Subject: VTOL survey drone for our field crews

We survey quarries, power lines and farmland, and we build our own field equipment. Our crews often have no runway, and multicopters don't cover enough ground. Please design a VTOL fixed-wing survey drone: it takes off and lands vertically and cruises on a wing. We will build 50 a year.

It should carry 2 kg, camera included, at a take-off mass of no more than 18 kg. It should cruise at about 25 m/s and stay up for half an hour, with three minutes of that in the hover. Our chargers and ground supply are for 44.4 V nominal; steady hover should draw no more than 2.7 kW.

The camera is our stock three-axis stabilised unit: 242 g, four M3 threads on 48 × 32 mm. It must see straight down. Other instruments hang from four M4 screws on 68 × 58 mm and are up to 200 mm tall.

Ready to fly, it must stand within 2.1 m long, 2.0 m wide and 0.6 m high. For the van it must come apart with hand tools into pieces no longer than 2.0 m. Crews change batteries on site, and we want to replace a damaged rotor arm without scrapping the wing.

Expect −15 to 45 °C, gusts and turns up to 3 g, and touchdowns at 1.5 m/s with some sideways drift.

This is a middle-priced professional tool: cost matters, but a crashed survey costs us more. We have a general workshop for metal, plastics, wood and electronics assembly, and regular suppliers for castings, mouldings, pressings, extrusions, printed parts, springs, circuit boards and coatings. Nobody among them lays up carbon.

# The design

**1. What sizes the aircraft**

At 18 kg the weight is 177 N. Four cases govern: steady hover within 2.7 kW, full yaw in the hover, 3 g on the wing, and a drifting touchdown at 1.5 m/s. I take the last as 780 N up and 310 N sideways on one front foot.

**2. Separate rotors for lifting and cruising**

Tilting two lift rotors forward would save the cruise drive, about 0.5 kg. But a rotor suited to hovering has a fine pitch, here 188 mm. At 25 m/s it would have to turn faster than 25 / 0.188 × 60 = 7,980 rpm to pull at all, above the motor's limit of 6,707. It would also put a pivot in the thrust path. So four fixed rotors lift, and a 406 × 406 mm nose propeller pulls.

**3. Rotors as large as the gaps allow**

Each rotor hovers with 44 N, at an estimated 1.4 N m and 3,850 rpm: 564 W at the shaft, or about 2.66 kW from the packs for all four at 85% efficiency. Ideal hover power goes with one over the diameter, so 450 mm rotors would need about 3.3 kW. I choose 559 mm.

They stand 920 mm apart across and 1,140 mm along. That leaves about 30 mm in plan to the nose propeller and 17 mm to the fins.

The motors are 210 rpm/V. At 60 A they give 60 × 60 / (2π × 210) = 2.7 N m, for an estimated 86 N, nearly twice the hover thrust. Hover uses all of their continuous 1.4 N m.

**4. A wing that is stiff in twist**

About 0.5 m² of wing needs a lift coefficient of 177 / (383 × 0.5) = 0.92 at 25 m/s.

Full yaw sets the structure. With one rotor on a boom at its peak and the other nearly idle, the wing takes 84 N × 0.57 m = 48 N m of twist. A flat spar has almost no torsional stiffness. A bought braided carbon tube, 50 × 30 × 1.5 mm and 1,000 mm long, has about 1,600 N m²: 48 × 0.46 / 1,600 is 0.8° a side.

It runs in one piece from boom to boom. Plug-in wings would pack shorter, but would put a joint in this path, and the 1.77 m wing fits the van.

At 3 g the tube sees about 265 N × 0.39 m / 2,360 mm³ = 44 MPa. Outboard, a 5 mm phenolic laminate spar is tongued into each end; at its 23 mm high tongue some 17 N m over 441 mm³ gives about 39 MPa.

**5. Skins that may grow**

Without carbon lay-up, I form the wing skins from 1 mm polycarbonate. Over 35 K they grow about 0.7 mm between root and boom, and 1.4 mm at the tip. Carbon hardly grows, so bonding every rib to the tube would stress the skins. Only the root rib is bonded to it. The others slide, with 1.1 mm free beside the boom's hard point and 2.5 mm at the tip. The sliding ribs and the rear spar are PC-ABS, which grows much like the skins.

**6. Booms that unbolt**

Each boom is 28.6 mm square 6061-T6 box, 1.2 mm thick, held under the wing by three M6 bolts. Rotors, controllers and legs come off with it, and its plugs part in the pylon. The tail comes off first, by four screws and two plugs.

The legs are bought carbon tube, 30 × 1.5 mm. The side load gives 310 N × 0.287 m = 89 N m at the root, or 98 MPa in bending. One M6 bolt clamps each leg to a metal block or plate inside the boom, because the thin wall alone would bend.

**7. Batteries ahead, instruments in the middle**

Two 6-cell, 22 Ah packs weigh 4.4 kg. They lie ahead of the tube to balance the tail, under a hatch that slides into catches and is kept there by two thumb screws. At 3 g forward, two aluminium angles take 4.4 × 9.81 × 3 = 129 N.

Instruments hang from a payload door close to the centre of mass, 244 mm above the ground.

The camera hangs under the nose on four silicone dampers. With 4 × 0.7 N/mm under 242 g it swings at 17 Hz, well below the rotors' 64 Hz in the hover.

**8. Torque at the control surfaces**

I take a hinge coefficient of 0.3 at 25 m/s.

- Aileron: 383 × 0.0187 × 0.063 × 0.3 = 0.14 N m, against 0.6 N m rated.
- Elevator: about 0.16 N m, against 0.6 N m.
- Rudder: about 0.02 N m, against 0.25 N m.

Ailerons and elevator have equal 20 mm arms and a 68 mm link, so surface and servo turn alike. The rudder servos drive their rods directly. All surfaces turn on 4 mm carbon rods in plain aluminium bearings, the long elevator also in two rib eyes. The camera's three axes have the bought unit's own motors.

**9. Power and leads**

With all five controllers at their limits the packs give 4 × 41 + 72 = 236 A, under their 250 A fuses. A distribution board feeds the motors and four fused regulators; the autopilot has two separate supplies. The lift motors' supply leads run behind the tube through the ribs, whose openings pass the power plugs.

Motors, propellers, controllers, servos, autopilot, radios, camera, packs, carbon tubes and rods are bought.

**10. How the pieces are made**

Fifty aircraft a year don't repay injection moulds.

- **Large skins, belly and battery hatch:** vacuum-formed polycarbonate, with openings routed. They need open shapes and separate strips behind the seams.
- **Nose, shoulders, pod tail, fairings, fins, control surfaces, root ribs and brackets:** PA12, sintered from powder. Hollow ones need a way out for the powder.
- **Pod frames, floor, deck, main and tail spars:** phenolic laminate, laser-cut flat, with tabs and slots that place them.
- **Wing ribs outboard of the root, and rear spars:** PC-ABS sheet, laser-cut.
- **Booms and pack stops:** 6061-T6 section, sawn and drilled in a jig.
- **Motor mounts, hard points and leg blocks:** 6061-T6, milled.
- **Sockets, sleeves, plugs and bearings:** 6061-T6, turned.
- **Plates and horns:** 6061-T6, laser-cut, with precise holes drilled afterwards.

**11. Assembly and service**

1. Bond frames, floor and deck; fit the electronics and the tube.
2. Slide on the shoulders with their root ribs; close the pod with belly, tail and nose.
3. Thread each wing's ribs, rear spar and hard point onto the waxed tube; add main spar, leads and skins.
4. Fit aileron, winglet, servo and hatches.
5. Wire each boom on the bench, plug it in, lift it onto the wing and tighten three bolts.
6. Fit tail, payload door and packs, and the propellers last.

A front motor, its mount and its controller draw out forward after four screws; a rear motor lifts out with its plugs.

**12. Check against the brief**

- **18 kg with 2 kg carried:** not shown yet. I estimate 15.65 kg with packs and camera, and 15.65 + 1.76 = 17.41 kg with the full 2 kg. In aluminium, laminate and plastics, 30 Ah packs would make it 19.0 kg. The 18 − 17.41 = 0.59 kg that is left goes to a parachute. That leaves no reserve, so a complete aircraft must be weighed with it, and lightened if it is over. Two things about the packs are to be tested: that they give 236 A, or 10.7 A per Ah, and that they balance the tail, since 1.6 kg less at 155 mm ahead of the rotors' middle moves the centre of mass about 1.6 × 155 / 15.65 = 16 mm aft.
- **Hover within 2.7 kW:** to be tested; estimated 2.66 kW at 18 kg in air of 15 °C, plus about 30 W for the electronics. At 45 °C thinner air takes √(318 / 288) = 1.05 times the rotor power, about 2.8 kW in all: missed. That calls for rotors of about 590 mm on longer booms, and for motors that give 1.4 × 590 / 559 = 1.5 N m continuously, to be worked out before release.
- **Half an hour:** to be tested. Three minutes at 60 A and 27 at an estimated 25 A use 14 of 22 Ah.
- **25 m/s:** to be tested.
- **Size: met.** 1,866 mm long over the rotors, 1,771 mm wide over the pitot holder, 515 mm high with the nose propeller upright, within 2,100 × 2,000 × 600 mm.
- **Van: met.** The longest piece is the 1,771 mm wing, under 2,000 mm.
- **Battery change and boom replacement: met**, with hand tools.
- **Mounts and voltage: met, but for a charging lead.** The camera's four M3 are on 48 × 32 mm, the door's four M4 on 68 × 58 mm. Instruments have 244 mm of height for their 200. The two 22.2 V packs make 44.4 V and have to be charged in series, by a lead that the model still lacks.
- **Camera: met straight down.** Looking ahead, it sees through the propeller disc.
- **3 g:** strength to be tested, above all the bonds. A 3 g turn can't be flown at 25 m/s: it would need a lift coefficient of 2.8, and the wing stalls first. That stays open: the crews must be asked whether gentler turns will do at this speed; if not, the wing must grow. Meanwhile the autopilot has to be set to limit the bank: to 30° at 25 m/s, which needs 0.92 / cos 30° = 1.06, and otherwise by airspeed, from a stall speed that is still to be measured.
- **−15 to 45 °C: met for growth** of wing and control surfaces (half the elevator, the longest, outgrows the tail by 405 × 35 × 0.00009 = 1.3 mm, and has 1.6 mm); to be tested for the packs in the cold, the lift motors in the heat, the electronics and for the bonds in tail and pod, where polycarbonate lies on laminate.
- **Touchdown at 1.5 m/s:** to be tested. Beside its front lead holes the plain boom would reach an estimated 215 MPa, near its yield of about 240 MPa. Two 1.9 mm plates, bonded above and below, raise its section modulus there from about 860 to 1,290 mm³, for some 143 MPa; between the upper plate and the first wing bolt I estimate 175 MPa. A 3 mm battery floor under 6 kg of packs would also be close to its limit. It is 4 mm thick, and with the lighter packs it sees (3/4)² × 4.4 / 6 = 41% of that bending stress. The nose may dip 20 mm.
- **Cost:** not costed; prices for 50 a year must be obtained before release.

Also open: wing twist and boom bending together cancel an estimated third of the yaw torque, so it must be worked out whether the rest holds the heading in gusts, or the rotors must be canted; the hatches have no gaskets against rain, and need them if the crews fly in it; and losing one lift rotor in the hover loses the aircraft. It could fall on someone, so safety below it is missed: it needs a parachute with its own trigger and supply, within the 0.59 kg that is left, and a cleared area below its tested opening height. I still have to work out the canopy, its place and anchorage, a way out clear of the rotors, and how its trigger stops the motors.

The model that follows doesn't have the parachute, and the aircraft can't be released without it, nor before the stall speed is measured and the bank limit set from it.

design.py (build123d, millimetres) builds the pieces and their assembly, and ends with product, the parts list, where each made piece names the folder of its shop programs. Its other words: bodies: what moves as one, the first standing still; joins: how the copies of a body hold; joints: a tree, each at 0 in the pose drawn; loops: pins that close a linkage; cables: drawn only; order: each copy with the way it comes from, and how far; show: about six seconds of the product at work; carries: the load of its use; yearly: how many are made in a year; spec: the ratings, loads, sizes and flows of such a product; drives: what moves each axis; tools: tool points with their payload; balances: it walks, flies, swims or balances. Part 1 of 5:

FILE: design.py
"""Twin-boom VTOL survey drone: four lift rotors, a nose propeller, five control surfaces and a three-axis camera."""
import math
from bisect import bisect
from functools import cache
from itertools import accumulate

from build123d import *

# x runs to the aircraft's left wing, y aft from the middle of the four rotors, z up from the feet.

# Skins and sheet
SKIN = 1.0
SHELL = 1.4
BOND = 0.19  # adhesive between a skin and what lies under it
LINER, POD_LINER = SKIN + BOND, SKIN + 0.12
SEAM = 0.09  # half of a bonded butt seam
FIT = 0.1  # play of a bonded slot or socket, each side
PLAY, SLIDE = 0.15, 0.4  # each side: of a short printed seat or a piece that is slid along the wing's tube; of a printed sleeve on a boom
LAP, STRIP = 12, 1.2  # width of a bonded lap and thickness of the printed land under it
HATCH_GAP, LEAD_IN = 0.5, 0.3
WEB, SPAR = 3, 5
PLATE, THIN_PLATE = 4.76, 1.9  # aluminium plate
EDGE = 1.4  # half the thickness of the wing's trailing edge
TAIL_EDGE = 0.8

# Wing. Rows: x, y and z of the leading edge, z of the trailing edge, height above and depth below the chord
ROOT_X, BOOM_X, KINK_X, TIP_X, TRAIL_Y, CHORD_Z = 148, 460, 475, 780, 195, 363
WING = [(ROOT_X, -146, CHORD_Z, CHORD_Z, 48, 14), (KINK_X, -114, CHORD_Z, CHORD_Z, 35, 12), (TIP_X, -82, 378, 367, 33, 11)]
CENTRE_WING = [(0, -162, CHORD_Z, CHORD_Z, 52, 24), (85, -161, CHORD_Z, CHORD_Z, 51, 24), (105, -158, CHORD_Z, CHORD_Z, 50, 21), (125, -150, CHORD_Z, CHORD_Z, 49, 16), WING[0]]
FRAME_Y, REAR_SPAR_Y = -47.5, 120  # the main frame's rear face
# Its GJ is 1,600 N m2: full yaw, 48 N m at each boom, twists it 0.8 degrees a side at 12 MPa; a landing at 1.5 m/s bends it to 160 MPa.
TUBE, TUBE_WALL, TUBE_R, TUBE_Z = (1000, 50, 30), 1.5, 3.5, 376
TUBE_Y, TUBE_TOP = FRAME_Y + FIT + TUBE[1] / 2, TUBE_Z + TUBE[2] / 2
MAIN_SPAR_Y, SPAR_TONGUE, SPAR_RAMP = FRAME_Y + TUBE_WALL + 2 * FIT + SPAR / 2, 100, 25  # the outer spars are bonded inside the tube's front wall
# Each wing's shell (polycarbonate skins on PC-ABS ribs and rear spar, which grow alike) is fast to the tube at its root rib only, and slides on tube and main spar.
# From a bond at 20 C it moves 0.7 out at 55 C and 0.8 in at -20 C beside the boom, and 1.5 at the tip
HARD_POINT_W, BOOM_FLOAT, TIP_FLOAT = 21.5, 1.1, 2.5  # free each way: between hard point and boom ribs; round the aileron rib and at the main spar's end
SPAR_TIP = (8, 18, 385, 0.25)  # the main spar's tongue in the winglet: long, high, its level, its play
BOOM_RIB = (HARD_POINT_W + WEB) / 2 + BOOM_FLOAT
RIB_X = {"Root": ROOT_X, "Hatch": 244, "Middle": 350, "Inner boom": BOOM_X - BOOM_RIB, "Outer boom": BOOM_X + BOOM_RIB, "Aileron": 625}
ROOT_RIB_END, ROOT_WEB, ROOT_BRIDGE, FRAME_TENON = 150, 2, 3, 20  # the printed root rib; the height of the main frame's tenon in it
ROOT_CREST = (-80, 20)  # from and to: a thicker glue line where the formed skin is thickest
NOSE_LAP, TAIL_NOSE_LAP = (4.5, 11), 10  # how far back along the chord the nose strips reach: over and under the wing; in the stabiliser
RIB_BRIDGE = 6  # what is left of a rib under each spar
RIB_RIM = 7
RIB_HOLE_Y, LOOM_Y, LOOM_SLOT = (-80, 28, 66), 100, 24  # lightening holes; the wing's cable way, which an XT60 plug passes
LOOM_DROP = (449, 471, 87, 113)  # where the cables leave the wing for the pylon
AILERON_NOTCH_Y, NOTCH_R = 126, 3.5
PLUG = 12  # lap of a printed tip inside the skins
WING_HATCH = (155, 244, -121, 55)  # x from, to; y from, to
HOLDER_X, HOLDER_Z, HOLDER_TOP, RECEIVER_Y = 196, 368, 399, 29
COMPASS, COMPASS_AT = (20, 20, 8), (-740, 384)  # x, z: on the right spar, 280 from the nearest motor lead
WING_HATCH_SCREWS = [(HOLDER_X + x, -25) for x in (-27, 27)]
HATCH_RIB, HOOK, HOOK_PLAY = (2, 8), (8, 5, 4.5), 0.35  # under a wing hatch: rib thick and deep; hook wide, long and deep
SCOOP = (60, 45, 7)  # wide, long, high
# Winglet rows: leading edge x, y, z; trailing edge x, y, z; inner and outer thickness; cant
WINGLET = [(TIP_X, -82, 378, TIP_X, TRAIL_Y, 367, 33, 11, 0), (812, -77, 380, 817, 196, 363, 31, 10, 6), (840, -68, 385, 849, 196, 361, 26, 9, 26),
           (857, -56, 401, 864, 184, 378, 19, 7, 54), (864, -43, 425, 865, 112, 414, 13, 4, 74), (873, -25, 459, 871, 26, 453, 6, 2, 78)]
LIGHT_AT, LIGHT_D = (871, -6, 424), 20
PITOT_SEAT, PITOT_X, PITOT_Z, PITOT_D, PITOT_L = (874, -16, 441), 886, 440, 4, 84
PITOT_WAY = [(856, PITOT_SEAT[1], 421), (864, PITOT_SEAT[1], PITOT_Z), (PITOT_X, PITOT_SEAT[1], PITOT_Z), (PITOT_X, -34, PITOT_Z)]  # for its two hoses
PITOT_BORE, PITOT_HUB, NIPPLE, HOSE = 7, (7.5, 14), (2, 6), 3  # the hoses' way; the probe's hub and a hose nipple, size and length; a hose
AIRSPEED, TIP_HOLE_Y = (20, 18, 9), (-10, 25, 60)  # the pressure sensor under the left wing hatch; holes in the winglet's plug

# Pod. Rows: y, x, half width, bottom, top, fullness, height of the widest line
THRUST_Z = 312
POD = [(y, 0, half, low, high, n, THRUST_Z) for y, half, low, high, n in [
    (-373, 27, 286, 338, 2), (-366, 42, 278, 346, 2.2), (-351, 57, 271, 353, 2.4), (-325, 74, 264, 361, 2.5), (-287, 92, 256, 370, 2.5),
    (-240, 106, 249, 378, 2.5), (-190, 115, 244, 383, 2.5), (-130, 118, 241, 384, 2.5), (-60, 113, 242, 383, 2.5), (10, 98, 249, 381, 2.5),
    (80, 72, 263, 378, 2.5), (135, 45, 280, 370, 2.4), (172, 25, 292, 344, 2.2), (184, 14, 300, 327, 2)]]
NOSE_JOINT_Y, TAIL_JOINT_Y, BELLY_Z = -210, 88, 310  # bonded seams between the pod's panels
POD_FLANGE = (8, 1.6)  # wide and thick: where nose and tail are bonded to their frames
ROOT_BLEND = 12  # radius between wing and pod
DOUBLER, DOUBLER_END, DOUBLER_TAPER = 3, -110, (115, 132)  # a shoulder's wall round the wing's leading edge; its end aft; from and to: its run-out toward the root rib
HATCH_X, HATCH_Y, HATCH_R, HATCH_CORNER = 85, -342, 96, 25
HATCH_SLIDE, HATCH_END = (7, 2.5), TAIL_JOINT_Y - 2  # the hatch leaves its catches so far aft and up; its rear edge
CROSS_RIBS = {"Front": (-200, 358), "Middle": (-40, 398), "Rear": (54, 386.5)}  # under the hatch: y and foot
FINGER_X, FINGER_H, CATCH = (78, 84), 4, (5, 2)  # a cross rib's finger: from and to, high; the catch over it: long, and thick at its mouth
LEDGE, LEDGE_DEPTH = (HATCH_X - 5, HATCH_X + 5), LINER + SHELL  # under the hatch's sides on the wing: from and to; its underside
HATCH_SCREW_X, HATCH_SCREW_Y = 55, 76
SPINE_Y, SPINE_Z = (-285, 62), (361, TUBE_TOP + 2)  # the battery hatch's spine: its foot over the packs and over the tube
PACK, PACK_ROOM = (76, 200, 84), 3  # free on each side of the pair, for the packs' tolerance and swelling
# Two angles stop the packs. At 3 g they take 129 N: 18 MPa in the angles, 6 in the floor.
PACK_STOP, PACK_STOP_X, STOP_SCREWS = (25.4, 3.175, 30), 47, [(-9, 15), (9, 15)]  # leg, wall and length; its place; from its middle and its heel
LANYARD_EYE = 19  # above an angle's heel
TRIM, TRIM_Z = (2, 1, 5), (276, 350)  # rubber edging beside the packs: crown, lip and reach; from and to
FLOOR_Z, FLOOR_T, DECK_Z = 271, 4, 312  # top and thickness of the battery floor; top of the avionics deck
PACK_PAD, PACK_PAD_Y = (34, 12, 1), (-244, -132.5, -59)  # silicone under each pack, which grips it and keeps it off the screw heads
STRAP_Y, STRAP_W, STRAP_T = (-180, -100), 20, 1.5
DOOR, DOOR_R = (-46, 46, -38, 74), 10
DOOR_SCREW_Y, PAYLOAD_Z, PAYLOAD_Y, PAYLOAD_FOOT = (-32, 68), 270, 18, 244
DOOR_PAD, DOOR_RIB = (16, 26, 8), (6, PAYLOAD_Z - 1)  # under each door screw: wide, reach past its post, thick; the side ribs: thick, top
CLEAT, CLEAT_BAR, CLEAT_EAR = (24, 10, 18), 6, (39, 8, DECK_Z - WEB - 1)  # over each door screw: wide, reach past it, high; the bar between two: high; a rear ear: x, thick, top
COMPUTER, COMPUTER_SCREWS = (60, 66, 28), [(x, y) for x in (-24, 24) for y in (-22, 22)]
PAYLOAD_SCREW_L, SERVO_SCREW_L, SEAT_SCREW_L = 9.5, 6.5, 13
PAYLOAD_SCREWS = [(x, PAYLOAD_Y + y) for x in (-34, 34) for y in (-29, 29)]
BOARD, BOARD_Y, BOARD_LIFT = (130, 76, 2.4), 0, 6
BOARD_HOLE, PACK_HOLE, CRUISE_HOLE = 3.2, 5.6, 4.4  # for M3, 6 AWG and 10 AWG
BOARD_HOLES = [(x, y) for x in (-60.5, 60.5) for y in (-33.5, 33.5)]
PACK_PADS, CRUISE_PADS = (50, -6.5), [(-51, -21), (-44, -30)]  # on the board: the pack leads; minus and plus of the cruise lead
OUTLETS, OUTLET_PITCH = [(46, 24), (33, 24), (-46, 24), (-33, 24)], 7.2  # XT60 sockets for the lift motors
RAIL_PLUGS = {"5V": (21, 32.5), "backup": (9, 32.5), "radio": (-4, 32.5), "lights": (-17, 32.5), "7V4": (32.5, -11.5), "computer": (36, -32.5), "camera": (46, -32.5)}
# The speed controllers are set to these limits, A. 60 in the phases is a lift motor's peak torque; it then turns its rotor at 5,350 rpm on 41 from the packs.
LIFT_PHASE_LIMIT, LIFT_LIMIT, CRUISE_LIMIT = 60, 41, 72
MAIN_RATING = 250  # of the packs' fuses and plugs, A; all five motors at their limits take 236
CABLE_SLOT_Z, MAIN_SLOT, FRONT_SLOT = 331, (92, 20, 30), (96, 14, 28)  # beside the packs, in the main and the front frame: x, wide, high
DECK_HOLE = (75, 24, 12)  # for the computer's leads: x, y, size
DECK_TABS, RAIL_TAB, RAIL_X = (40, 20), (101, 6), 94  # x and width of the tabs that place the deck and the rails in the frames; the rails' inner edge
MOTOR_SEAT, SEAT_SCREWS = (12, 3, 341), [(way * x, z) for way in (1, -1) for x, z in ((66, 328), (44, 279))]  # in the nose: wide, thick, top
INLETS, OUTLET_LOUVRES = ((-23, 0, 23), 18, (-311, -295)), ((102, 132, 148), 36, 9)  # under the chin: x, wide, y; under the pod's tail: y, wide, long
SWITCH_AT, SWITCH_D, SWITCH_L, SWITCH_BOSS = (-85, 322), 12, 16, 5  # y, z on the right side; its body; its seat

BOOM_Z, BOOM, BOOM_WALL, BOOM_R = 306, 28.575, 1.2, 4
BOOM_LOW, BOOM_TOP = BOOM_Z - BOOM / 2, BOOM_Z + BOOM / 2
ROTOR_Y, MOTOR_Z = 570, 303.5
SADDLE, SPIGOT, SPIGOT_W, SPIGOT_CHAMFER = 38, 36, 25.9, 2  # half length of a motor mount between its shoulders; its spigots
MOUNT_SCREW_Y, MOUNT_CHANNEL, MOUNT_GROOVE, MOUNT_SEAT = (47, 65), 18, (10, 3), 2.5
MOUNT_RELIEF = (22, 52, 5)  # from, to and corner radius: here the groove is as wide as the channel, and a motor's plugs pass under the nacelle's tongue
BULLET, BULLET_PITCH, PHASE_PLUG_Y, SUPPLY_PLUG_Y = (5.5, 22), 5.6, 55, -406  # a mated 4 mm bullet in its sleeve; a motor's three, from its axis; a front controller's two
MOUNT_PLATE, MOUNT_PLATE_Y = (20, 34), sum(MOUNT_SCREW_Y) / 2
MOTOR_WELL = 70
BOOM_END, TAIL_BOOM_END = ROTOR_Y - SADDLE, 815
LEG_Y, LEG_D, LEG_WALL, FOOT = (-235, 427), 30, 1.5, 3
# A landing at 1.5 m/s with drift puts 780 N up and 310 N sideways on a front foot, 88 N m at its root, and half of that on a rear one.
# One M6 grade 12.9 at 12 N m (10 kN) clamps plug, leg plate and the boom's floor to a block or plate inside; that moment asks 6.6 kN of it.
LEG_PLATE, LEG_SCREW_Y, LEG_BOLT_L, LEG_BOLT_HOLE = (32, 100), 23, 25, 6.6
LEG_BLOCK_L, NUT_PLATE = 60, (20, 100, 9.53)  # in the boom over a front leg; over a rear leg, where the rear controller must pass
LEG_TOP = BOOM_LOW - PLATE
WING_BOLTS, BOLT_L = (-65, 21, 50), 65
HARD_POINT_Z, HARD_POINT_RIM, HARD_POINT_ENDS = 362.5, 4, ((-76, 383), (61, 382))  # its seats; round the tube; y and top of its ends
HARD_POINT_HOLE, HARD_POINT_THREAD = (sum(WING_BOLTS[1:]) / 2, TUBE_Z, 14), 20  # y, z and size of its lightening hole; depth of its threads
WING_TUBE = (8, 15, 5)  # size, length and depth in the hard point
SOCKET_D, SOCKET_FLANGE, SOCKET_PILOT, SOCKET_BORE = 14, (20, 3), (10, 1.1), (8.5, 12)
SOCKET_PASSAGE, SOCKET_HOLE = 6.6, 23  # round the bolt; in the lower skin
SLEEVE_FLANGE, SLEEVE_BORE, SLEEVE_SEAT = 1.5, 10.5, 4
LOWER_PLATE, LOWER_PLATE_Y = (20, 204), -29.5  # from under the front leads' holes to behind the last bolt
LEAD_HOLE_Y, GROMMET = 232, (14, 17.5, 20, 1.2)  # the rear leads' hole in the boom's top; its grommet's bore, hole, outside and lip
FRONT_HOLES_Y, SMALL_GROMMET = (-100, -114), (6, 8, 11, 1.2)  # one for each front lead: that landing would bend the plain boom to 215 MPa here
UPPER_PLATE, UPPER_PLATE_Y = (20, 50), -106  # with the lower plate it brings that to 143; it ends short of the pylon's front wall and first bridge
# The lift motors' controllers are screwed to the floor of the bare boom under each rotor, whose wash takes 1 W/K: 20 K in the hover
ESC, ESC_FOOT, ESC_SCREWS, ESC_Y = (24, 56, 14), (20, 2.5), (-20, 20), (-456, 335)
XT60, XT90, SIGNAL_PLUG = (15.5, 32, 8.2), (21, 42, 10.3), (12, 24, 8)  # mated pairs: wide, long, thick
PLUG_Y, PLUG_Z, TAIL_PLUG, CRUISE_PLUG = (-22, 163), 342, (-4, 720), (-96, -150)  # on the pylons' walls; x, y in the tail boom and on the right rail
# Fairing rows, about the boom's axis at x = 0: y, x, half width, bottom, top, fullness, height of the widest line
NACELLE = [(-100, 0, 3, 297, 303, 2, 300), (-97, 0, 9, 291, 309, 2, 300), (-88, 0, 18, 283, 318, 2, 300), (-70, 0, 26, 278, 324, 2.2, 301), (-50, 0, 28, 280, 325, 2.2, 302),
           (-28, 0, 31, 286, 325, 2.6, 303), (-5, 0, 39, 286, 323, 3, 304), (15, 0, 37, 287, 323, 3, 305), (32, 0, 27, 288, 323, 3.6, 306),
           (45, 0, 17, 289, 323, 5, 306), (56, 0, 16.3, 289.7, 322.3, 6, 306)]
REAR_NACELLE = [(-88, 0, 16.3, 289.7, 322.3, 6, 306), (-60, 0, 17, 289, 323, 5, 306), (-38, 0, 24, 288, 325, 4, 306), (-18, 0, 36, 287, 325, 3, 305), (0, 0, 39, 286, 325, 3, 305),
                (18, 0, 36, 287, 325, 3, 305), (38, 0, 24, 288, 325, 4, 306), (65, 0, 17, 289, 323, 5, 306), (125, 0, 16.3, 289.7, 322.3, 6, 306)]
PYLON_W, PYLON_R, PYLON_Y, PYLON_RAMPS, PYLON_TOP = 32.4, 5.5, (-285, 295), ((-140, -70), (272, 205)), 368
PYLON_JOINT_Y = 5
PYLON_WALL = 1.6
PYLON_ROOF, PYLON_SEAL = (182, 356), (188, 6, 3, 2)  # where the roof over the rear begins, and its underside; its foam seal: y, wide, thick, squeezed

# Tail
TAIL_Z, TAIL_TRAIL_Y, STAB_X, FIN_X = 301, 990, 405, 446
STAB = [(0, 826, 10), (STAB_X, 880, 7)]  # x, leading edge, half thickness
STAB_SPAR_Y, STAB_END_Y, STAB_RIB_X = 906, 941, {"Inner": 52, "Outer": 200.6}  # the outer ribs carry the elevator's middle hinges
HINGE_EYE, HINGE_NOTCH = 4.2, (2.2, 6)  # the eye's radius; half width and depth of the elevator's notch
ELEVATOR_KEY = (30, 8, 24)  # long; from and to behind the hinge
STAB_LOOM_Y, PLUG_SLOT = 922, (10, 5)  # the tail's cable way, which a servo plug passes
FIN_ROOT_Z, FIN_TOP_Z = 332, 463
FIN = [(FIN_ROOT_Z, 866, TAIL_TRAIL_Y, 9), (FIN_TOP_Z, 921, 1016, 6)]  # z, leading edge, trailing edge, half thickness
BEND = [(STAB_X, 880, TAIL_Z, 7, 0), (423, 876, 303, 7.5, 18), (438, 870, 310, 8, 48), (445, 866, 321, 9, 76), (FIN_X, 866, FIN_ROOT_Z, 9, 90)]  # x, y, z of the leading edge, half thickness, cant
TAIL_CONE = [(755, BOOM_X, 16.3, 289.7, 322.3, 6, 306), (815, BOOM_X, 16.3, 289.7, 322.3, 5.6, 306), (870, 455, 16, 291, 323, 3.4, 306), (930, 448, 14, 293, 325, 2.7, 308),
             (980, 444, 11, 296, 322, 2.3, 308), (1006, 443, 7, 300, 317, 2, 309), (1014, 443, 2, 307, 311, 2, 309)]
FIN_SCREW = (912, 348)  # y, z
FIN_TONGUE = (16, -58, -32, 9)  # its top along the rudder's axis; from and to ahead of that axis; thick
FIN_PLAY = 0.3  # round the tongue, for print and paint; the screw draws the fin onto one side of it

# Control surfaces, each on a carbon rod between two holders and two mounts; two rib eyes more bear the long elevator
ROD, BUSH_D, HOLDER_L, MOUNT_L, FLANGE_D, FLANGE_T = 4, 6, 8, 4, 7.5, 0.8
COLLAR, RUN, ROD_BORE, GLUE_PORT = 1.8, 0.1, 5, 2.5  # the holder's collar; play in a bearing; round a rod in a printed surface
HOLDER_SET = 0.8  # a holder is bonded about this far out, against a shim, which takes up the length of the printed surface
# Between a surface and the fixed face. The play at each end lets the nylon grow from -20 to 55 C; the rods are bonded at one place only.
AILERON_GAP, ELEVATOR_GAP, RUDDER_GAP = (FLANGE_T + play + COLLAR + HOLDER_SET for play in (0.6, 1.6, 0.3))
AILERON_Y, AILERON_RANGE = 132, 20
ELEVATOR_Y, ELEVATOR_R, ELEVATOR_RANGE = 948, 5.5, 25
RUDDER_Y, RUDDER_Z, RUDDER_RAKE, RUDDER_R, RUDDER_RANGE = 956, (337, 457), 11.5, 4.5, 25
RUDDER_SERVO_X, SPLINE, COUPLING = -18, (3.9, 25, 3), (6.5, 13)  # the servo's face along the hinge; its output's size, teeth and grip; the coupling's size and length
HORN, HORN_T, LINK, LINK_T, PIN = 20, 2.28, 68, 1.52, 2.5  # arm of servo and surface; distance between their axes
PIN_HEAD, PIN_PLAY, LINK_PLAY, SERVO_FACE = (4.5, 1), 0.03, 0.1, 3.5
PIN_GROOVE, CLIP = (1.9, 0.55), (4.5, 0.5, 1.6)  # DIN 6799 size 1.9: groove diameter and width; the clip's outside, thickness and mouth
AILERON_HORN_X, SERVO_LEAD_X = 26, 21.5  # along the hinge; from the horn to the servo's lead
SERVO, RUDDER_SERVO = (32, 30, 10), (22, 23, 8)  # along the output, long, thick
SERVO_HATCH, SERVO_SCREWS = (-7, 44, -101, -49), [(31, -96), (31, -54)]  # about the horn

# Propellers. Rows: radius, chord, thickness, leading edge ahead of the hub's middle
LIFT_D, LIFT_PITCH, CRUISE_D, CRUISE_PITCH = 559, 188, 406, 406
LIFT_BLADE = [(9, 22, 5, 11), (30, 28, 5, 13), (60, 50, 5, 18), (95, 58, 4.5, 20), (150, 50, 3.5, 18), (210, 36, 2.5, 14), (255, 22, 1.8, 9), (274, 12, 1.4, 4), (LIFT_D / 2, 4, 1, 0)]
CRUISE_BLADE = [(7, 16, 8, 8), (25, 20, 7, 9), (50, 38, 6, 13), (80, 48, 5, 14), (120, 40, 4, 12), (160, 27, 3, 9), (190, 16, 2, 6), (200, 10, 1.5, 4), (CRUISE_D / 2, 4, 1, 1)]
LIFT_MOTOR_D, LIFT_MOTOR_H, LIFT_PCD, LIFT_HUB, PROP_PCD = 67, 35, 25, 6, 18
CRUISE_MOTOR_D, CRUISE_MOTOR_H, CRUISE_PCD, CRUISE_HUB, FIREWALL_Y = 46, 68, 30, 12, -318
NOSE_ESC_Z = 339
CRUISE_ANGLE, LIFT_ANGLE = 13, (4, 1, 3, 3)

# Camera gimbal
PAN_Y, BALL_Z, BALL_R, GIMBAL_BASE, GIMBAL_Z = -266, 190, 27, (62, 50, 11), 234
# Four hollow silicone dampers of 0.7 N/mm tune the 242 g gimbal to 17 Hz; the rotors hover at 64 Hz, of which a tenth comes through. Its base has 4 of room under the keel.
DAMPERS, DAMPER_H, DAMPER_FOLD, DAMPER_POCKET = [(x, PAN_Y + y) for x in (-24, 24) for y in (-16, 16)], 14, (15, 7, 0.9), 20  # the fold's size, height and wall


# ---------------------------------------------------------------- curves and lofted forms

def eased(rows, count):
    """Rows at even steps, on curves that pass through the given ones and never overshoot them."""
    steps = [math.dist(a[:5], b[:5]) for a, b in zip(rows, rows[1:])]
    rates = [[(v - u) / h for u, v in zip(a, b)] for a, b, h in zip(rows, rows[1:], steps)]
    slopes = [rates[0], *([2 * p * q / (p + q) if p * q > 0 else 0 for p, q in zip(a, b)] for a, b in zip(rates, rates[1:])), rates[-1]]
    starts, out = [0, *accumulate(steps)], []
    for i in range(count):
        run = i * starts[-1] / (count - 1)
        k = min(bisect(starts, run), len(steps)) - 1
        t, h = (run - starts[k]) / steps[k], steps[k]
        out.append([(1 + 2 * t) * (1 - t) ** 2 * a + t * (1 - t) ** 2 * h * p + t * t * (3 - 2 * t) * b + t * t * (t - 1) * h * q
                    for a, b, p, q in zip(rows[k], rows[k + 1], slopes[k], slopes[k + 1])])
    return out


def between(rows, at):
    """The row at that place, on the straight between its neighbours."""
    k = min(max(bisect([r[0] for r in rows], at), 1), len(rows) - 1)
    a, b = rows[k - 1], rows[k]
    return [u + (v - u) * (at - a[0]) / (b[0] - a[0]) for u, v in zip(a, b)]


def hull_rows(rows, wall, count):
    """Even rows of a streamlined body, or of the room inside its wall."""
    rows, out = eased(rows, count), []
    for k, (y, x, half, low, high, n, mid) in enumerate(rows):
        a, b = rows[max(k - 1, 0)], rows[min(k + 1, count - 1)]
        side, under, over = (wall * math.hypot(1, (b[i] - a[i]) / (b[0] - a[0])) for i in (2, 3, 4))
        if min(half - side, mid - low - under, high - over - mid) > 1.9:
            out.append((y, x, half - side, low + under, high - over, n, mid))
    return out


def oval(y, x, half, low, high, n, mid):
    """A section across y: n is 2 for an ellipse, 6 for nearly square."""
    points = []
    for k in range(32):
        s, c = math.sin(k * math.pi / 16), -math.cos(k * math.pi / 16)
        r = (abs(s) ** n + abs(c) ** n) ** (-1 / n)
        points.append(Vector(x + half * r * s, y, mid + r * c * (high - mid if c > 0 else mid - low)))
    return Wire([Edge.make_spline(points, periodic=True, parameters=list(range(33)))])


def hull(rows, wall=0, count=30):
    return Solid.make_loft([oval(*row) for row in hull_rows(rows, wall, count)])


def four_digit(s):
    """Thickness of a NACA four-digit section along its chord, 1 at its thickest."""
    return 2.969 * math.sqrt(s) - 1.26 * s - 3.516 * s ** 2 + 2.843 * s ** 3 - 1.036 * s ** 4


def flat_bottom(s):
    """Depth of the wing's underside along its chord, 1 at its deepest."""
    return 4.2 * math.sqrt(s) * (1 - s) ** 3


def flank(nose, tail, way, height, shape, edge, wall=0, last=1.0):
    """Points of one side of an aerofoil, from its nose to the share `last` of its chord, `wall` inside the surface."""
    nose, tail, way = Vector(nose), Vector(tail), Vector(way)
    chord, points = (tail - nose).length, []
    rise = lambda s: height * shape(s) + edge * s
    for k in range(15):
        s = last * (k / 14) ** 2
        lean = math.atan2(rise(s + 1e-6) - rise(s), 1e-6 * chord) if k else math.pi / 2
        back, down = (wall * math.sin(lean), wall * math.cos(lean)) if k < 14 else (0, wall / math.cos(lean))
        points.append(nose + (tail - nose) * (s + back / chord) + way * (rise(s) - down))
    return points


def curve(points):
    return Edge.make_spline(points, parameters=list(range(len(points))))


def closed(first, second):
    """The outline between two runs of points."""
    ends = [Edge.make_line(a, b) for a, b in ((first[-1], second[-1]), (second[0], first[0])) if (a - b).length > 1e-6]
    return Wire([curve(first), ends[0], curve(second[::-1]), *ends[1:]])


def wing_flank(row, side, wall=0, end=TRAIL_Y):
    x, y, z, trail_z, up, down = row
    return flank((x, y, z), (x, TRAIL_Y, trail_z), (0, 0, side), *((up, four_digit) if side > 0 else (down, flat_bottom)), EDGE, wall, (end - y) / (TRAIL_Y - y))


def wing_section(row, wall=0, end=TRAIL_Y):
    return closed(wing_flank(row, 1, wall, end), wing_flank(row, -1, wall, end))


def wing_z(row, y, side, wall=0):
    return wing_flank(row, side, wall, y)[-1].Z


def wing_at(x):
    return between(WING, x)


def centre_at(x):
    return between(eased(CENTRE_WING, 60), abs(x))


def stab_flank(x, side, wall=0, end=STAB_END_Y):
    _, y, half = between(STAB, abs(x))
    return flank((x, y, TAIL_Z), (x, TAIL_TRAIL_Y, TAIL_Z), (0, 0, side), half, four_digit, TAIL_EDGE, wall, (end - y) / (TAIL_TRAIL_Y - y))


def stab_section(x, wall=0, end=STAB_END_Y):
    return closed(stab_flank(x, 1, wall, end), stab_flank(x, -1, wall, end))


def canted_section(nose, tail, inner, outer, cant, wall=0, last=1.0, shape=four_digit, edge=TAIL_EDGE):
    """An aerofoil that stands across a wing at cant 0 and lies across a fin at 90."""
    way = Vector(-math.sin(math.radians(cant)), 0, math.cos(math.radians(cant)))
    blunt = 2 if wall else 0  # the room inside ends short of the sharp nose
    return closed(flank(nose, tail, way, inner, four_digit, edge, wall, last)[blunt:], flank(nose, tail, -way, outer, shape, edge, wall, last)[blunt:])


def fin_section(z, wall=0, last=1.0):
    _, nose, tail, half = between(FIN, z)
    return canted_section((0, nose, z), (0, tail, z), half, half, 90, wall, last)


def ruled(sections):
    return Solid.make_loft(list(sections), ruled=True)


def block(x0, x1, y0, y1, z0, z1):
    return Solid.make_box(x1 - x0, y1 - y0, z1 - z0, Plane((x0, y0, z0)))


def peg(d, start, way, length):
    return Solid.make_cylinder(d / 2, length, Plane(start, z_dir=way))


def window(x0, x1, y0, y1, z0, z1, radius=5, inset=0):
    """An upright prism with round corners: a hatch or its opening."""
    with BuildPart() as prism:
        with BuildSketch(Plane(((x0 + x1) / 2, (y0 + y1) / 2, z0))):
            RectangleRounded(x1 - x0 - 2 * inset, y1 - y0 - 2 * inset, radius - inset)
        extrude(amount=z1 - z0)
    return prism.part


@cache
def pod_form(wall=0):
    return hull(POD, wall, 40)


@cache
def pod_rows(wall):
    return hull_rows(POD, wall, 200)


def pod_row(y, wall=0):
    return between(pod_rows(wall), y)


def pod_side(y, z, wall):
    """x of the pod's side at that height, `wall` inside its surface."""
    _, _, half, low, high, n, mid = pod_row(y, wall)
    return half * (1 - (abs(z - mid) / (high - mid if z > mid else mid - low)) ** n) ** (1 / n)


def pod_top(x, y, wall):
    _, _, half, _, high, n, mid = pod_row(y, wall)
    return mid + (high - mid) * (1 - (x / half) ** n) ** (1 / n)


def pod_bottom(x, y):
    _, _, half, low, _, n, mid = pod_row(y)
    return mid - (mid - low) * (1 - (abs(x) / half) ** n) ** (1 / n)


@cache
def centre_wing_form(wall=0):
    """The wing across the pod, which flares into the pod's sides."""
    places = [k * ROOT_X / 10 for k in range(-11, 12)]  # it runs out past both roots
    return Solid.make_loft([wing_section([x, *centre_at(x)[1:]], wall, TRAIL_Y - 10 * wall) for x in places])


@cache
def centre_form(wall=0):
    """Pod and wing, blended where they meet."""
    with BuildPart() as form:
        add([pod_form(wall), centre_wing_form(wall)])
        side = max(form.faces(), key=lambda face: face.bounding_box().size.Y)
        fillet([edge for edge in side.edges() if edge.center().Y > NOSE_JOINT_Y and edge.center().Z > BELLY_Z + 25], ROOT_BLEND + wall)
    return form.part


@cache
def centre_shell():
    return centre_form().cut(centre_form(SKIN))


@cache
def wing_form(wall=0):
    return ruled(wing_section(row, wall, TRAIL_Y - 10 * wall) for row in WING)


@cache
def stab_form(wall=0):
    return ruled(stab_section(x, wall) for x in (-STAB_X, 0, STAB_X))


@cache
def winglet_form(wall=0):
    rows = eased(WINGLET, 22)[:17 if wall else 22]
    return Solid.make_loft([canted_section(r[:3], r[3:6], *r[6:], wall, 0.85 if wall else 1, flat_bottom, EDGE) for r in rows])


@cache
def bend_form(wall=0):
    """Where the stabiliser turns up into the fin."""
    rows = eased(BEND, 14)[1:-1] if wall else eased(BEND, 14)
    return Solid.make_loft([canted_section((x, y, z), (x, TAIL_TRAIL_Y, z), half, half, cant, wall, 0.5 if wall else 1) for x, y, z, half, cant in rows])


def blade(rows, pitch, hub_z, lift):
    """One blade along +x that turns anticlockwise about z and pulls toward +z; with a small lift its leading edge stays near the hub's plane."""
    sections = []
    for radius, chord, thick, ahead in eased(rows, 24):
        angle = min(math.atan(pitch / (2 * math.pi * radius)), math.atan(pitch / 500) * min(radius / 45, 1) ** 2)
        along, way = Vector(0, math.cos(angle), math.sin(angle)), Vector(0, -math.sin(angle), math.cos(angle))
        nose = Vector(radius, ahead * along.Y, hub_z + ahead * along.Z * lift)
        sections.append(closed(*(flank(nose, nose - along * chord, way * side, thick / 2, four_digit, 0.3) for side in (1, -1))))
    return Solid.make_loft(sections)


def turned(profile):
    """A round piece from its half section: (radius, z) points."""
    with BuildPart() as piece:
        with BuildSketch(Plane.XZ):
            Polygon(*profile, align=None)
        revolve(axis=Axis.Z)
    return piece.part


def countersink(depth):
    """The hole for an ISO 10642 M3 whose head lies at z = 0."""
    return turned([(0, -depth), (1.7, -depth), (1.7, -1.66), (3.36, 0), (3.36, 2), (0, 2)])


def other_hand(piece):
    with BuildPart() as mirrored:
        add(mirror(piece, Plane.YZ, mode=Mode.PRIVATE))
    return mirrored.part


def laid_flat(outline, plane):
    """An outline of the aircraft as a face on the cutting table."""
    face = Face(plane.to_local_coords(outline))
    return face if face.normal_at().Z > 0 else -face


def rounded_bar(wide, high, radius, plane):
    outline = Wire.make_rect(wide, high, plane)
    return outline.fillet_2d(radius, outline.vertices())


def boom_bore(x, y0, y1, pad):
    """The room that a fairing leaves for the boom, flared at its ends. It hangs on one short pad, where the adhesive is injected once it is in place."""
    sections = ((y0 - FIT, SLIDE + LEAD_IN), (y0 + 2, SLIDE), (y1 - 2, SLIDE), (y1 + FIT, SLIDE + LEAD_IN))
    bore = ruled(rounded_bar(BOOM + 2 * play, BOOM + 2 * play, BOOM_R + play, Plane((x, y, BOOM_Z), x_dir=X, z_dir=Y)) for y, play in sections)
    return bore.cut(block(x - 8, x + 8, *pad, BOOM_TOP + PLAY, BOOM_TOP + 2))


def tube_way(x0, x1, play=PLAY):
    """The window for the wing's tube."""
    return Solid.extrude(Face(rounded_bar(TUBE[1] + 2 * play, TUBE[2] + 2 * play, TUBE_R + play, Plane((x0, TUBE_Y, TUBE_Z), x_dir=Y, z_dir=X))), X * (x1 - x0))


def on_circle(d):
    return [(x * d / 2 / math.sqrt(2), y * d / 2 / math.sqrt(2)) for x in (-1, 1) for y in (-1, 1)]


# ---------------------------------------------------------------- axes and seats

def aileron_axis(x):
    return Vector(x, AILERON_Y, sum(wing_z(wing_at(x), AILERON_Y, side) for side in (1, -1)) / 2)


def top_seat(x, y):
    """Point and normal on the centre wing's top."""
    z, slope = wing_z(centre_at(x), y, 1), wing_z(centre_at(x), y + 0.5, 1) - wing_z(centre_at(x), y - 0.5, 1)
    return Vector(x, y, z), Vector(0, -slope, 1).normalized()


def belly_seat(x, y):
    """Point and normal on the belly."""
    return Vector(x, y, pod_bottom(x, y)), Vector(pod_bottom(x + 0.5, y) - pod_bottom(x - 0.5, y), pod_bottom(x, y + 0.5) - pod_bottom(x, y - 0.5), -1).normalized()


# Each hinge's plane has x along the hinge from the inner fixed face, and y aft.
X, Y, Z = Vector(1, 0, 0), Vector(0, 1, 0), Vector(0, 0, 1)
AILERON_RUN = aileron_axis(TIP_X) - aileron_axis(KINK_X)
AILERON = Plane(aileron_axis(KINK_X), x_dir=AILERON_RUN, z_dir=AILERON_RUN.cross(Y))
ELEVATOR = Plane((-STAB_X, ELEVATOR_Y, TAIL_Z))
RUDDER = Plane((0, RUDDER_Y, RUDDER_Z[0]), x_dir=Z.rotate(Axis.X, -RUDDER_RAKE), z_dir=-X)
AILERON_L, ELEVATOR_L, RUDDER_L = AILERON_RUN.length, 2 * STAB_X, (RUDDER_Z[1] - RUDDER_Z[0]) / math.cos(math.radians(RUDDER_RAKE))
PANEL_L = (ELEVATOR_L - 2 * ELEVATOR_GAP - HORN_T) / 4 - FIT
AILERON_HORN = Plane(AILERON.from_local_coords((AILERON_HORN_X, 0, 0)), x_dir=AILERON.x_dir, z_dir=AILERON.z_dir)
ELEVATOR_HORN = Plane((0, ELEVATOR_Y, TAIL_Z))
HATCH_SEATS = [top_seat(x, HATCH_SCREW_Y) for x in (HATCH_SCREW_X, -HATCH_SCREW_X)]
DOOR_SEATS = [belly_seat(x, y) for y in DOOR_SCREW_Y for x, _ in PAYLOAD_SCREWS[::2]]
PACK_Y, PACK_Z = FRAME_Y - SPAR - 3 - PACK[1] / 2, FLOOR_Z + PACK_PAD[2]
STOP_HEEL = (PACK_Y - PACK[1] / 2 - FIT - PACK_STOP[1], FLOOR_Z - FLOOR_T - PACK_STOP[1])  # y, z
FLOOR_SCREWS = [(way * PACK_STOP_X + x, STOP_HEEL[0] + y) for way in (1, -1) for x, y in STOP_SCREWS]
SWITCH_X = -pod_row(SWITCH_AT[0])[2] - 0.5
FIN_SCREW_X = between(FIN, FIN_SCREW[1])[3] - 0.1
SERVO_SEAT = -SERVO[2] / 2 - FIT
SERVO_SCREW_Z = SERVO_SEAT - 1.5


def wing_hatch_z(x, y):
    """Top of a countersunk head, just under the paint."""
    return wing_z(wing_at(x), y, 1) - 0.3


# ---------------------------------------------------------------- wing

def skin_section(outer, inner, side):
    """A skin's section; its rim stops half a seam short of the chord."""
    for points in (outer, inner):
        points[0] += Z * side * SEAM
    return closed(outer, inner)


def servo_opening(horn):
    """x from, to and y from, to of the hole in a lower skin, round its servo hatch."""
    middle = horn.from_local_coords((0, 0, -10))
    return [at + edge for at, edge in zip((middle.X, middle.X, middle.Y, middle.Y), SERVO_HATCH)]


def wing_skin(side):
    with BuildPart() as skin:
        add(ruled(skin_section(wing_flank(wing_at(x), side), wing_flank(wing_at(x), side, SKIN), side) for x in (ROOT_X + SEAM, KINK_X, TIP_X - SEAM)))
        openings = [window(KINK_X, TIP_X + 20, AILERON_NOTCH_Y, TRAIL_Y + 20, 340, 430, NOTCH_R)]
        if side > 0:
            openings += [window(*WING_HATCH, 370, 430)]
        else:
            openings += [window(*servo_opening(AILERON_HORN), 340, 370), window(*LOOM_DROP, 340, 370)]
            openings += [peg(SOCKET_HOLE, (BOOM_X, y, 340), Z, 30) for y in WING_BOLTS]
        add(openings, mode=Mode.SUBTRACT)
    return skin.part


@cache
def make_left_upper_skin():
    return wing_skin(1)


@cache
def make_left_lower_skin():
    return wing_skin(-1)


def make_right_upper_skin():
    return other_hand(make_left_upper_skin())


def make_right_lower_skin():
    return other_hand(make_left_lower_skin())


def spar_edge(x, y, thick, side):
    """Top or bottom of a square-cut spar that clears the skin with both its faces."""
    return side * min(side * wing_z(wing_at(max(x, ROOT_X)), y + way * thick / 2, side, LINER) for way in (1, -1))


def spar_outline(y, thick, places):
    return [*[(x, spar_edge(x, y, thick, 1) - FIT * (x < KINK_X)) for x in places], *[(x, spar_edge(x, y, thick, -1)) for x in places[::-1]]]


def outer_places(start, tip):
    return [start + (tip - start) * k / 6 for k in range(7)]  # the outer panel twists


def make_main_spar():
    """Bonded into the tube and to nothing else: the aileron rib slides in its notch, and the winglet on its tip"""
    end, half, rib, (long, high, level, _) = TUBE[0] / 2 + FIT, TUBE[2] / 2 - TUBE_R, RIB_X["Aileron"], SPAR_TIP
    tongue = [(end, TUBE_Z - half), (end - SPAR_TONGUE, TUBE_Z - half), (end - SPAR_TONGUE, TUBE_Z + half), (end, TUBE_Z + half)]
    with BuildPart() as spar:
        with BuildSketch() as side:
            Polygon(*[*tongue, *spar_outline(MAIN_SPAR_Y, SPAR, outer_places(end + SPAR_RAMP, TIP_X - PLUG - TIP_FLOAT))][::-1], align=None)
            with Locations((TIP_X - PLUG, level)):
                Rectangle(2 * long, high)
            chamfer(side.vertices().group_by(Axis.X)[-1], 1)
            with Locations((rib, spar_edge(rib, MAIN_SPAR_Y, SPAR, -1))):
                Rectangle(WEB + 2 * TIP_FLOAT, 2 * RIB_BRIDGE, mode=Mode.SUBTRACT)
        extrude(amount=SPAR)
    return spar.part


def make_rear_spar():
    """From the middle of the pod to the tip; its step meets the root rib, and its notches space the others along the tube"""
    with BuildPart() as spar:
        with BuildSketch():
            Polygon(*spar_outline(REAR_SPAR_Y, WEB, [0.5, ROOT_X, *outer_places(KINK_X, TIP_X - SEAM)])[::-1], align=None)
            for name, x in list(RIB_X.items())[:-1]:
                wide, deep, middle = (ROOT_X + LAP, ROOT_BRIDGE, (ROOT_X + LAP) / 2) if name == "Root" else (WEB, RIB_BRIDGE, x)
                with Locations((middle, spar_edge(x, REAR_SPAR_Y, WEB, -1))):
                    Rectangle(wide + 2 * FIT, 2 * deep, mode=Mode.SUBTRACT)
        extrude(amount=WEB)
    return spar.part


def make_torque_tube():
    with BuildPart() as tube:
        add(tube_way(-TUBE[0] / 2, TUBE[0] / 2, 0))
        add(tube_way(-TUBE[0] / 2, TUBE[0] / 2, -TUBE_WALL), mode=Mode.SUBTRACT)
    return tube.part


def under_slope(x, thick):
    """The row of a square-cut piece that reaches that far inboard of x, where the outer panel's top is lower."""
    *row, up, down = wing_at(x)
    return (*row, up - max(wing_at(x)[2] - wing_at(x - thick)[2], 0), down)


def rib_hole(x, y):
    """Height and size of a rib's round hole at y."""
    low, high = (wing_z(wing_at(x), y, side, LINER) for side in (-1, 1))
    return (low + high) / 2, round(high - low - (2 * RIB_RIM if y != LOOM_Y else RIB_RIM))


def nose_section(x, grow=0):
    """Across a nose strip, or with `grow` its notch in a rib."""
    row = wing_at(x)
    (upper, lower), (over, under) = ([wing_flank(row, side, wall, row[1] + reach + 2 * grow)[:-1] for side, reach in zip((1, -1), NOSE_LAP)]
                                     for wall in (LINER - 4 * grow, LINER + STRIP + grow))
    return Wire([curve(upper), Edge.make_line(upper[-1], over[-1]), curve(over[::-1]), curve(under), Edge.make_line(under[-1], lower[-1]), curve(lower[::-1])])


def nose_strip(x0, x1):
    """Backs the seam along the leading edge, so that each skin laps on it"""
    with BuildPart() as strip:
        add(ruled(nose_section(x) for x in (x0, x1)))
    return strip.part


def make_left_inner_nose_strip():
    return nose_strip(ROOT_X + LAP + FIT, RIB_X["Inner boom"] - WEB / 2 - FIT)


def make_left_outer_nose_strip():
    return nose_strip(KINK_X, TIP_X - PLUG - HATCH_GAP)


def make_right_inner_nose_strip():
    return other_hand(make_left_inner_nose_strip())


def make_right_outer_nose_strip():
    return other_hand(make_left_outer_nose_strip())

def wing_rib(name):
    """Slides on the tube, and is slotted from above for a spar. Laser-cut edges are sanded bright before they are bonded"""
    x = RIB_X[name]
    plane, inboard = Plane.YZ.offset(x + WEB / 2), x < KINK_X
    y, thick = (REAR_SPAR_Y, WEB) if inboard else (MAIN_SPAR_Y, SPAR)
    with BuildPart() as rib:
        with BuildSketch():
            add(laid_flat(wing_section(under_slope(x + WEB / 2, WEB), LINER, TRAIL_Y - 20 if inboard else REAR_SPAR_Y - WEB / 2 - FIT), plane))
            with Locations((y, spar_edge(x, y, thick, -1) + RIB_BRIDGE)):
                Rectangle(thick + 2 * FIT, 80, align=(Align.CENTER, Align.MIN), mode=Mode.SUBTRACT)
            if inboard:
                with Locations((TUBE_Y, TUBE_Z)):
                    RectangleRounded(TUBE[1] + 2 * PLAY, TUBE[2] + 2 * PLAY, TUBE_R + PLAY, mode=Mode.SUBTRACT)
            for y in RIB_HOLE_Y[not inboard:1 if "boom" in name else 3]:
                z, d = rib_hole(x, y)
                with Locations((y, z)):
                    Circle(d / 2, mode=Mode.SUBTRACT)
            z, d = rib_hole(x, LOOM_Y)
            with Locations((LOOM_Y, z)):
                SlotOverall(LOOM_SLOT, d, mode=Mode.SUBTRACT)
            if "boom" not in name:
                add(laid_flat(nose_section(x + WEB / 2, PLAY), plane), mode=Mode.SUBTRACT)
            else:  # the pitot's hoses pass here and through the hard point
                with Locations(HARD_POINT_HOLE[:2]):
                    Circle(HARD_POINT_HOLE[2] / 2, mode=Mode.SUBTRACT)
            if name == "Outer boom":
                with Locations((AILERON_Y, AILERON.origin.Z)):
                    Circle(BUSH_D / 2 + PLAY, mode=Mode.SUBTRACT)
        extrude(amount=WEB)
    return rib.part


@cache
def make_left_root_rib():
    """Its flange takes the pod's panels on one side and the wing's skins on the other; its collar takes the tube and the main frame's tenon"""
    row = lambda x: wing_at(x) if x >= ROOT_X else [x, *centre_at(x)[1:]]
    inner, outer, slot = ROOT_X - LAP - 1, ROOT_X + LAP + 1, WEB / 2 + FIT
    with BuildPart() as rib:
        add(ruled(wing_section(row(ROOT_X + way * LAP), LINER, ROOT_RIB_END) for way in (-1, 0, 1)))
        for way in (-1, 1):
            add(ruled(wing_section(row(ROOT_X + way * reach), LINER + STRIP, ROOT_RIB_END - STRIP) for reach in (ROOT_WEB / 2, LAP + FIT)), mode=Mode.SUBTRACT)
        add(wing_strip(ROOT_X + LAP / 2, LAP + 1, *ROOT_CREST, 0, LINER + PLAY), mode=Mode.SUBTRACT)
        add(tube_way(ROOT_X - LAP / 2, ROOT_X + LAP / 2, ROOT_WEB))
        add(tube_way(inner, outer), mode=Mode.SUBTRACT)
        add(block(inner, outer, FRAME_Y - SPAR - PLAY, FRAME_Y + 1, TUBE_Z - FRAME_TENON / 2 - PLAY, TUBE_Z + FRAME_TENON / 2 + PLAY), mode=Mode.SUBTRACT)
        add(block(inner, outer, REAR_SPAR_Y - slot, REAR_SPAR_Y + slot, spar_edge(ROOT_X, REAR_SPAR_Y, WEB, -1) + ROOT_BRIDGE, 430), mode=Mode.SUBTRACT)
        for y in RIB_HOLE_Y[1:]:  # ahead of the tube the web is whole: it carries the pod's front
            z, d = rib_hole(ROOT_X, y)
            add(peg(d, (inner, y, z), X, outer - inner), mode=Mode.SUBTRACT)
    return rib.part


def make_right_root_rib():
    return other_hand(make_left_root_rib())


def make_hatch_rib():
    return wing_rib("Hatch")


def make_middle_rib():
    return wing_rib("Middle")


def make_inner_boom_rib():
    return wing_rib("Inner boom")


def make_outer_boom_rib():
    return wing_rib("Outer boom")


def make_aileron_rib():
    return wing_rib("Aileron")


KEEL_R = 6.5


def make_hard_point():
    """A ring round the tube, bonded on it midway between the boom ribs, which stay free; takes the three M6 boom bolts and the wing tubes"""
    (front, rear), (hole_y, hole_z, hole) = HARD_POINT_ENDS, HARD_POINT_HOLE
    keel, top, half = TUBE_Z - TUBE[2] / 2 - HARD_POINT_RIM, TUBE_TOP + HARD_POINT_RIM, TUBE[1] / 2
    under = [(TUBE_Y - half - 3.5, HARD_POINT_Z), (TUBE_Y - half + 1.5, keel), (TUBE_Y + half - 1.5, keel), (TUBE_Y + half + 3.5, HARD_POINT_Z)]
    with BuildPart() as ring:
        with BuildSketch(Plane.YZ) as side:
            Polygon(front, (front[0], HARD_POINT_Z), *under, (rear[0], HARD_POINT_Z), rear, (TUBE_Y + half + 8, top), (TUBE_Y - half - 8, top), align=None)
            fillet([v for v in side.vertices() if abs(v.Y - HARD_POINT_Z) < FIT and front[0] < v.X < rear[0]], KEEL_R)
            with Locations((TUBE_Y, TUBE_Z)):
                RectangleRounded(TUBE[1] + 2 * PLAY, TUBE[2] + 2 * PLAY, TUBE_R + PLAY, mode=Mode.SUBTRACT)
            with Locations((hole_y, hole_z)):
                Circle(hole / 2, mode=Mode.SUBTRACT)
        extrude(amount=HARD_POINT_W / 2, both=True)
        for d, deep in ((WING_TUBE[0] + FIT, WING_TUBE[2]), (6, HARD_POINT_THREAD), (5, top - HARD_POINT_Z)):
            add([peg(d, (0, y, HARD_POINT_Z), Z, deep) for y in WING_BOLTS], mode=Mode.SUBTRACT)
    return ring.part


WING_TUBE_BORE = 6.2


def make_wing_tube():
    """The male side of the boom joint"""
    r, length = WING_TUBE[0] / 2, WING_TUBE[1]
    return turned([(WING_TUBE_BORE / 2, 0), (r, 0), (r, length - LEAD_IN), (r - LEAD_IN, length), (WING_TUBE_BORE / 2, length)])


@cache
def winglet_body():
    """Hollow, with a root wall, a plug that enters the skins, a pocket for the main spar's tip and the seat of the aileron's outer mount."""
    long, high, level, play = SPAR_TIP
    with BuildPart() as winglet:
        add(winglet_form())
        add(winglet_form(SHELL).cut(block(TIP_X - 5, TIP_X + MOUNT_L + 1, -100, 220, 340, 430)), mode=Mode.SUBTRACT)
        extrude(Face(wing_section(under_slope(TIP_X, PLUG * 0.6), LINER, REAR_SPAR_Y - WEB / 2 - FIT)), amount=PLUG, dir=-AILERON.x_dir)
        add(Pos(TIP_X - PLUG, MAIN_SPAR_Y, level) * block(-2, long + TIP_FLOAT, -SPAR / 2 - play, SPAR / 2 + play, -high / 2 - play, high / 2 + play), mode=Mode.SUBTRACT)
        for y in (*TIP_HOLE_Y, LOOM_Y):
            z, d = rib_hole(TIP_X, y)
            add(peg(d, (TIP_X - PLUG - 1, y, z), X, PLUG + MOUNT_L + 4), mode=Mode.SUBTRACT)
        add(AILERON * peg(BUSH_D + 2 * PLAY, (AILERON_L - 1, 0, 0), X, MOUNT_L + 4), mode=Mode.SUBTRACT)
        add(AILERON * peg(FLANGE_D + 0.5, (AILERON_L, 0, 0), -X, 1), mode=Mode.SUBTRACT)
        add(peg(LIGHT_D + 2, LIGHT_AT, -X, 6))
        add(peg(4, LIGHT_AT, -X, 8), mode=Mode.SUBTRACT)
    return winglet.part


def pitot_way():
    with BuildPart() as way:
        with BuildLine() as path:
            FilletPolyline(*PITOT_WAY, radius=10)
        with BuildSketch(Plane(path.line @ 0, z_dir=path.line % 0)):
            Circle(PITOT_BORE / 2)
        sweep()
    return way.part


def make_left_winglet():
    with BuildPart() as winglet:
        add(winglet_body())
        add(peg(13, PITOT_SEAT, -X, 6))
        add(pitot_way(), mode=Mode.SUBTRACT)
    return winglet.part


def make_right_winglet():
    return other_hand(winglet_body())


def make_pitot_holder():
    """Stands off the left winglet and holds the pitot tube clear of it. The hoses are drawn through and pushed on before the probe's hub goes in."""
    x, y, z = PITOT_SEAT
    with BuildPart() as holder:
        with BuildSketch(Plane.XY.offset(PITOT_Z - 5)) as plan:
            Polygon((x, y + 8), (x, y - 10), (PITOT_X - 5, y - 38), (PITOT_X + 5, y - 38), (PITOT_X + 5, y + 8), align=None)
            fillet(plan.vertices(), 1.5)
        extrude(amount=11)
        for cut in (pitot_way(), peg(PITOT_BORE, PITOT_WAY[-1], -Y, 22), peg(PITOT_HUB[0] + 2 * FIT, Vector(PITOT_WAY[-1]) - Y * NIPPLE[1], -Y, 22)):
            add(cut, mode=Mode.SUBTRACT)
    return holder.part


def wing_strip(x, wide, y0, y1, outer, inner):
    """A strip under the wing's top, between two depths."""
    return ruled(top_strip(x + way * wide / 2, y0, y1, outer, inner, wing_at).outer_wire() for way in (-1, 1))


@cache
def wing_hatch():
    """Two hooks go under the skin ahead and two screws hold it over the tube; ribs keep it from lifting, and one across stiffens its rear edge."""
    (thick, deep), (wide, reach, drop), (front, rear) = HATCH_RIB, HOOK, WING_HATCH[2:]
    with BuildPart() as hatch:
        add(wing_form().cut(wing_form(SKIN)))
        add(window(*WING_HATCH, 375, 430, inset=HATCH_GAP), mode=Mode.INTERSECT)
        add(wing_strip(sum(WING_HATCH[:2]) / 2 + 1, WING_HATCH[1] - WING_HATCH[0] - 12, rear - 2 - thick, rear - 2, SKIN * 0.6, deep - 1))
        for x, y in WING_HATCH_SCREWS:
            add(wing_strip(x, thick, front + 3, rear - 3, SKIN / 2, deep))
            add(wing_strip(x, wide, front + 1.5, front + 10, SKIN * 0.6, drop - 1))
            add(wing_strip(x, wide - 1, front - reach, front + 9, SKIN + HOOK_PLAY, drop))
            add(peg(10, (x, y, HOLDER_TOP), Z, wing_hatch_z(x, y) - 0.4 - HOLDER_TOP))
            add(Pos(x, y, wing_hatch_z(x, y)) * countersink(14), mode=Mode.SUBTRACT)
    return hatch.part


def make_left_wing_hatch():
    """With the low scoop that lets air to the receiver."""
    wide, long, high = SCOOP
    x, y = sum(WING_HATCH[:2]) / 2, WING_HATCH[3] - long / 2 - 6
    middle, outboard, aft = (Vector(u, v, wing_z(wing_at(u), v, 1)) for u, v in ((x, y), (x + 1, y), (x, y + 1)))
    seat = Plane(middle, x_dir=outboard - middle, z_dir=(outboard - middle).cross(aft - middle))
    with BuildPart() as scoop:
        with BuildSketch(seat.offset(-4)):
            RectangleRounded(wide + 8, long + 6, 9)
        with BuildSketch(seat.offset(high - 2)):
            RectangleRounded(wide - 4, long - 6, 5)
        loft()
        add(wing_form(SKIN / 2), mode=Mode.SUBTRACT)
    with BuildPart() as hatch:
        add(wing_hatch())
        add(scoop.part)
        add(seat * block(-wide / 2 + 9, wide / 2 - 9, -long, long / 2 - 8, 1.6, high - 3.2), mode=Mode.SUBTRACT)
        add(seat * block(-wide / 2 + 9, wide / 2 - 9, -long / 2 + 8, long / 2 - 8, -6, 2), mode=Mode.SUBTRACT)
    return hatch.part


def make_right_wing_hatch():
    return other_hand(wing_hatch())


def make_receiver_holder():
    """A shelf for a satellite receiver, hung on the tube by two saddles with the posts that the hatch screws to"""
    back, top, post, wall = TUBE_Y + TUBE[1] / 2 + FIT, TUBE_TOP + FIT, 9, 2
    half = WING_HATCH_SCREWS[1][0] - HOLDER_X + post / 2
    with BuildPart() as holder:
        add([block(-half, half, back, RECEIVER_Y + 22, HOLDER_Z - 3, HOLDER_Z), block(-half, half, back, back + wall, HOLDER_Z - 3, HOLDER_Z + 10)])
        for x, y in WING_HATCH_SCREWS:
            x -= HOLDER_X
            add([block(x - post / 2, x + post / 2, y, back + wall, top, top + wall), block(x - post / 2, x + post / 2, back, back + wall, HOLDER_Z, top),
                 peg(post, (x, y, top), Z, HOLDER_TOP - top)])
            with BuildSketch(Plane.YZ.offset(x)):
                Polygon((back, HOLDER_Z), (back + 18, HOLDER_Z), (back + wall, top), (back, top), align=None)
            extrude(amount=wall / 2, both=True)
            add(peg(4, (x, y, HOLDER_TOP), -Z, HOLDER_TOP - top), mode=Mode.SUBTRACT)
    return holder.part


# ---------------------------------------------------------------- control surfaces

def surface_section(radius, chord, droop, edge, x):
    """Round nose about the hinge, straight flanks to the trailing edge."""
    corners = [(x, 0, -radius), (x, chord, droop - edge), (x, chord, droop + edge), (x, 0, radius)]
    return Wire([Edge.make_three_point_arc(corners[3], (x, -radius, 0), corners[0]), *Wire.make_polygon(corners, close=False).edges()])


def aileron_row(along):
    """Nose radius, chord and droop of the trailing edge."""
    at = AILERON.from_local_coords((along, 0, 0))
    row = wing_at(at.X)
    return wing_z(row, AILERON_Y, 1) - at.Z, TRAIL_Y - AILERON_Y, row[3] - at.Z


def hollow(radius, chord, droop, edge, x, wall=1.1, span=None):
    """The room in a control surface, behind its rod."""
    middle, half = (lambda y: droop * y / chord), (lambda y: radius + (edge - radius) * y / chord - wall)
    front, rear = span or (5, 0.7 * chord)
    return Wire.make_polygon([(x, y, middle(y) + way * half(y)) for y, way in ((front, -1), (rear, -1), (rear, 1), (front, 1))])


def holder_seat(at, way):
    return peg(BUSH_D + 2 * PLAY, (at, 0, 0), X * way, HOLDER_L)


def rod_bore(d, start, end):
    return peg(d, (start, 0, 0), X, end - start)


HORN_BLADE, HORN_HUB = 20, 4.5
AILERON_NOSE, ELEVATOR_NOSE, ROD_LAND = 14, 8, 12  # the bores that hollow their noses; the length of a close bore on a rod


@cache
def make_left_aileron():
    """The rod runs free in its hollow nose, from which the powder leaves by the open outer end."""
    start, end = AILERON_GAP, AILERON_L - AILERON_GAP
    with BuildPart() as aileron:
        add(ruled(surface_section(*aileron_row(x), EDGE, x) for x in (start, end)))
        add(ruled(hollow(*aileron_row(x), EDGE, x) for x in (AILERON_HORN_X + 6, AILERON_L)), mode=Mode.SUBTRACT)
        add(rod_bore(AILERON_NOSE, AILERON_HORN_X + 7, end - ROD_LAND), mode=Mode.SUBTRACT)
        add(block(AILERON_HORN_X - HORN_T / 2 - PLAY, AILERON_HORN_X + HORN_T / 2 + PLAY, -12, HORN_BLADE + PLAY, -20, HORN_HUB + PLAY), mode=Mode.SUBTRACT)
        add([rod_bore(ROD_BORE, start, end), holder_seat(start, 1), holder_seat(end, -1)], mode=Mode.SUBTRACT)
    return aileron.part


def make_right_aileron():
    return other_hand(make_left_aileron())


ELEVATOR_ROW = (ELEVATOR_R, TAIL_TRAIL_Y - ELEVATOR_Y, 0, TAIL_EDGE)
